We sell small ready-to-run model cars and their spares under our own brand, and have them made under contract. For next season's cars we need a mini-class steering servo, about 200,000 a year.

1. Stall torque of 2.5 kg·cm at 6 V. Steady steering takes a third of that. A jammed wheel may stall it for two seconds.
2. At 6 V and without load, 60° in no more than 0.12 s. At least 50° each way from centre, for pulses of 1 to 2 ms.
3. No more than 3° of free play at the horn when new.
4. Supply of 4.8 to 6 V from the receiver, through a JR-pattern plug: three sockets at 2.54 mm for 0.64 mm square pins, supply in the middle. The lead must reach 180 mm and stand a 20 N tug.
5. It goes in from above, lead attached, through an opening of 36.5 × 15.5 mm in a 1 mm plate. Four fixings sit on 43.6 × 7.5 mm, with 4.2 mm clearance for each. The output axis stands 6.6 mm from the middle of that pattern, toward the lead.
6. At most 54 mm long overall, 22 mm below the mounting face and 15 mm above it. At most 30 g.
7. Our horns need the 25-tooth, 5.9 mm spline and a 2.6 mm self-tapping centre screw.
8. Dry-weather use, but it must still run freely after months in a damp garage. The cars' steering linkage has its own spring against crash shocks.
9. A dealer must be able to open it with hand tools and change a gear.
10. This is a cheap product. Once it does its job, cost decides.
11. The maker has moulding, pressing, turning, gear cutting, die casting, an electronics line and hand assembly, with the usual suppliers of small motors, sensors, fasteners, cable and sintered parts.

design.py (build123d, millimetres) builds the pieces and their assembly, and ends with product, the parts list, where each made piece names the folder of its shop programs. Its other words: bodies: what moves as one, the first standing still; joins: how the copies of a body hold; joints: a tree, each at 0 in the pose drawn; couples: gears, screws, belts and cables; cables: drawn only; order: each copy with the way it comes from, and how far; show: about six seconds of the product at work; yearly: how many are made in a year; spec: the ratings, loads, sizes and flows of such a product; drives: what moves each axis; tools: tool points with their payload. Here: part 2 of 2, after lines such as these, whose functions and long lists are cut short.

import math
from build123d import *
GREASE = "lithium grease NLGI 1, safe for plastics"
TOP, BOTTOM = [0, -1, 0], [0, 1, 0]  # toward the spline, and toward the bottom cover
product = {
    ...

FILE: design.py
    "order": [
        {"put": ["Middle case-1"]},
        # All that is pressed goes in first, and holds itself whichever way the case is turned.
        {"put": ["Middle pin-1", "End pin-1"], "from": TOP, "travel": 14},
        {"group": "motor", "steps": [{"put": ["Motor-1", "Motor shaft-1"]}, {"put": ["Motor pinion-1"], "from": TOP, "travel": 5}]},
        # Motor and potentiometer come with their wires on, which hang out of the open bottom.
        {"put": ["@motor"], "from": BOTTOM, "travel": 22},
        {"put": ["Potentiometer-1", "Potentiometer shaft-1"], "from": BOTTOM, "travel": 30},
        # Gear side up: each gear drops down its pin and is greased, 0.1 g in all.
        {"put": ["First gear-1"], "from": TOP, "travel": 14, "grease": f"{GREASE}: teeth, bore and thrust face"},
        {"put": ["Second gear-1"], "from": TOP, "travel": 14, "grease": f"{GREASE}: teeth, bore and thrust face"},
        {"put": ["Third gear-1"], "from": TOP, "travel": 12, "grease": f"{GREASE}: teeth, bore and thrust face"},
        {"put": ["Output gear-1"], "from": TOP, "travel": 12, "grease": f"{GREASE}: teeth, journal, stem and shoulder"},
        {"put": ["Top case-1"], "from": TOP, "travel": 20},
        # Turned over onto the top case. The lead has its plug crimped and its relief moulded on before it is soldered to the board;
        # the five wires are soldered with the board beside the case, and fold in under it as board and relief go in together.
        {"put": ["Control board-1", "Strain relief-1"], "from": BOTTOM, "travel": 6},
        {"put": ["Plug housing-1", "Plug contact-1", "Plug contact-2", "Plug contact-3"], "from": BOTTOM, "travel": 6},
        {"put": ["Bottom cover-1"], "from": BOTTOM, "travel": 5},
        {"put": [f"Case screw-{n}" for n in range(1, 5)], "from": BOTTOM, "travel": 25},
        {"put": ["Label-1"], "from": TOP, "travel": 6},
    ],
    "show": [
        {"move": {"output": 60}, "seconds": 1.2},
        {"move": {"output": -60}, "seconds": 2},
        {"move": {"output": 30}, "seconds": 1.4},
        {"move": {"output": -15}, "seconds": 0.8},
        {"move": {"output": 0}, "seconds": 0.6},
    ],
    "spec": {
        "grams": 25.3,
        "volts": 6,
        "loads": [{"joint": "output", "newton_metres": 0.245}],
    },
}
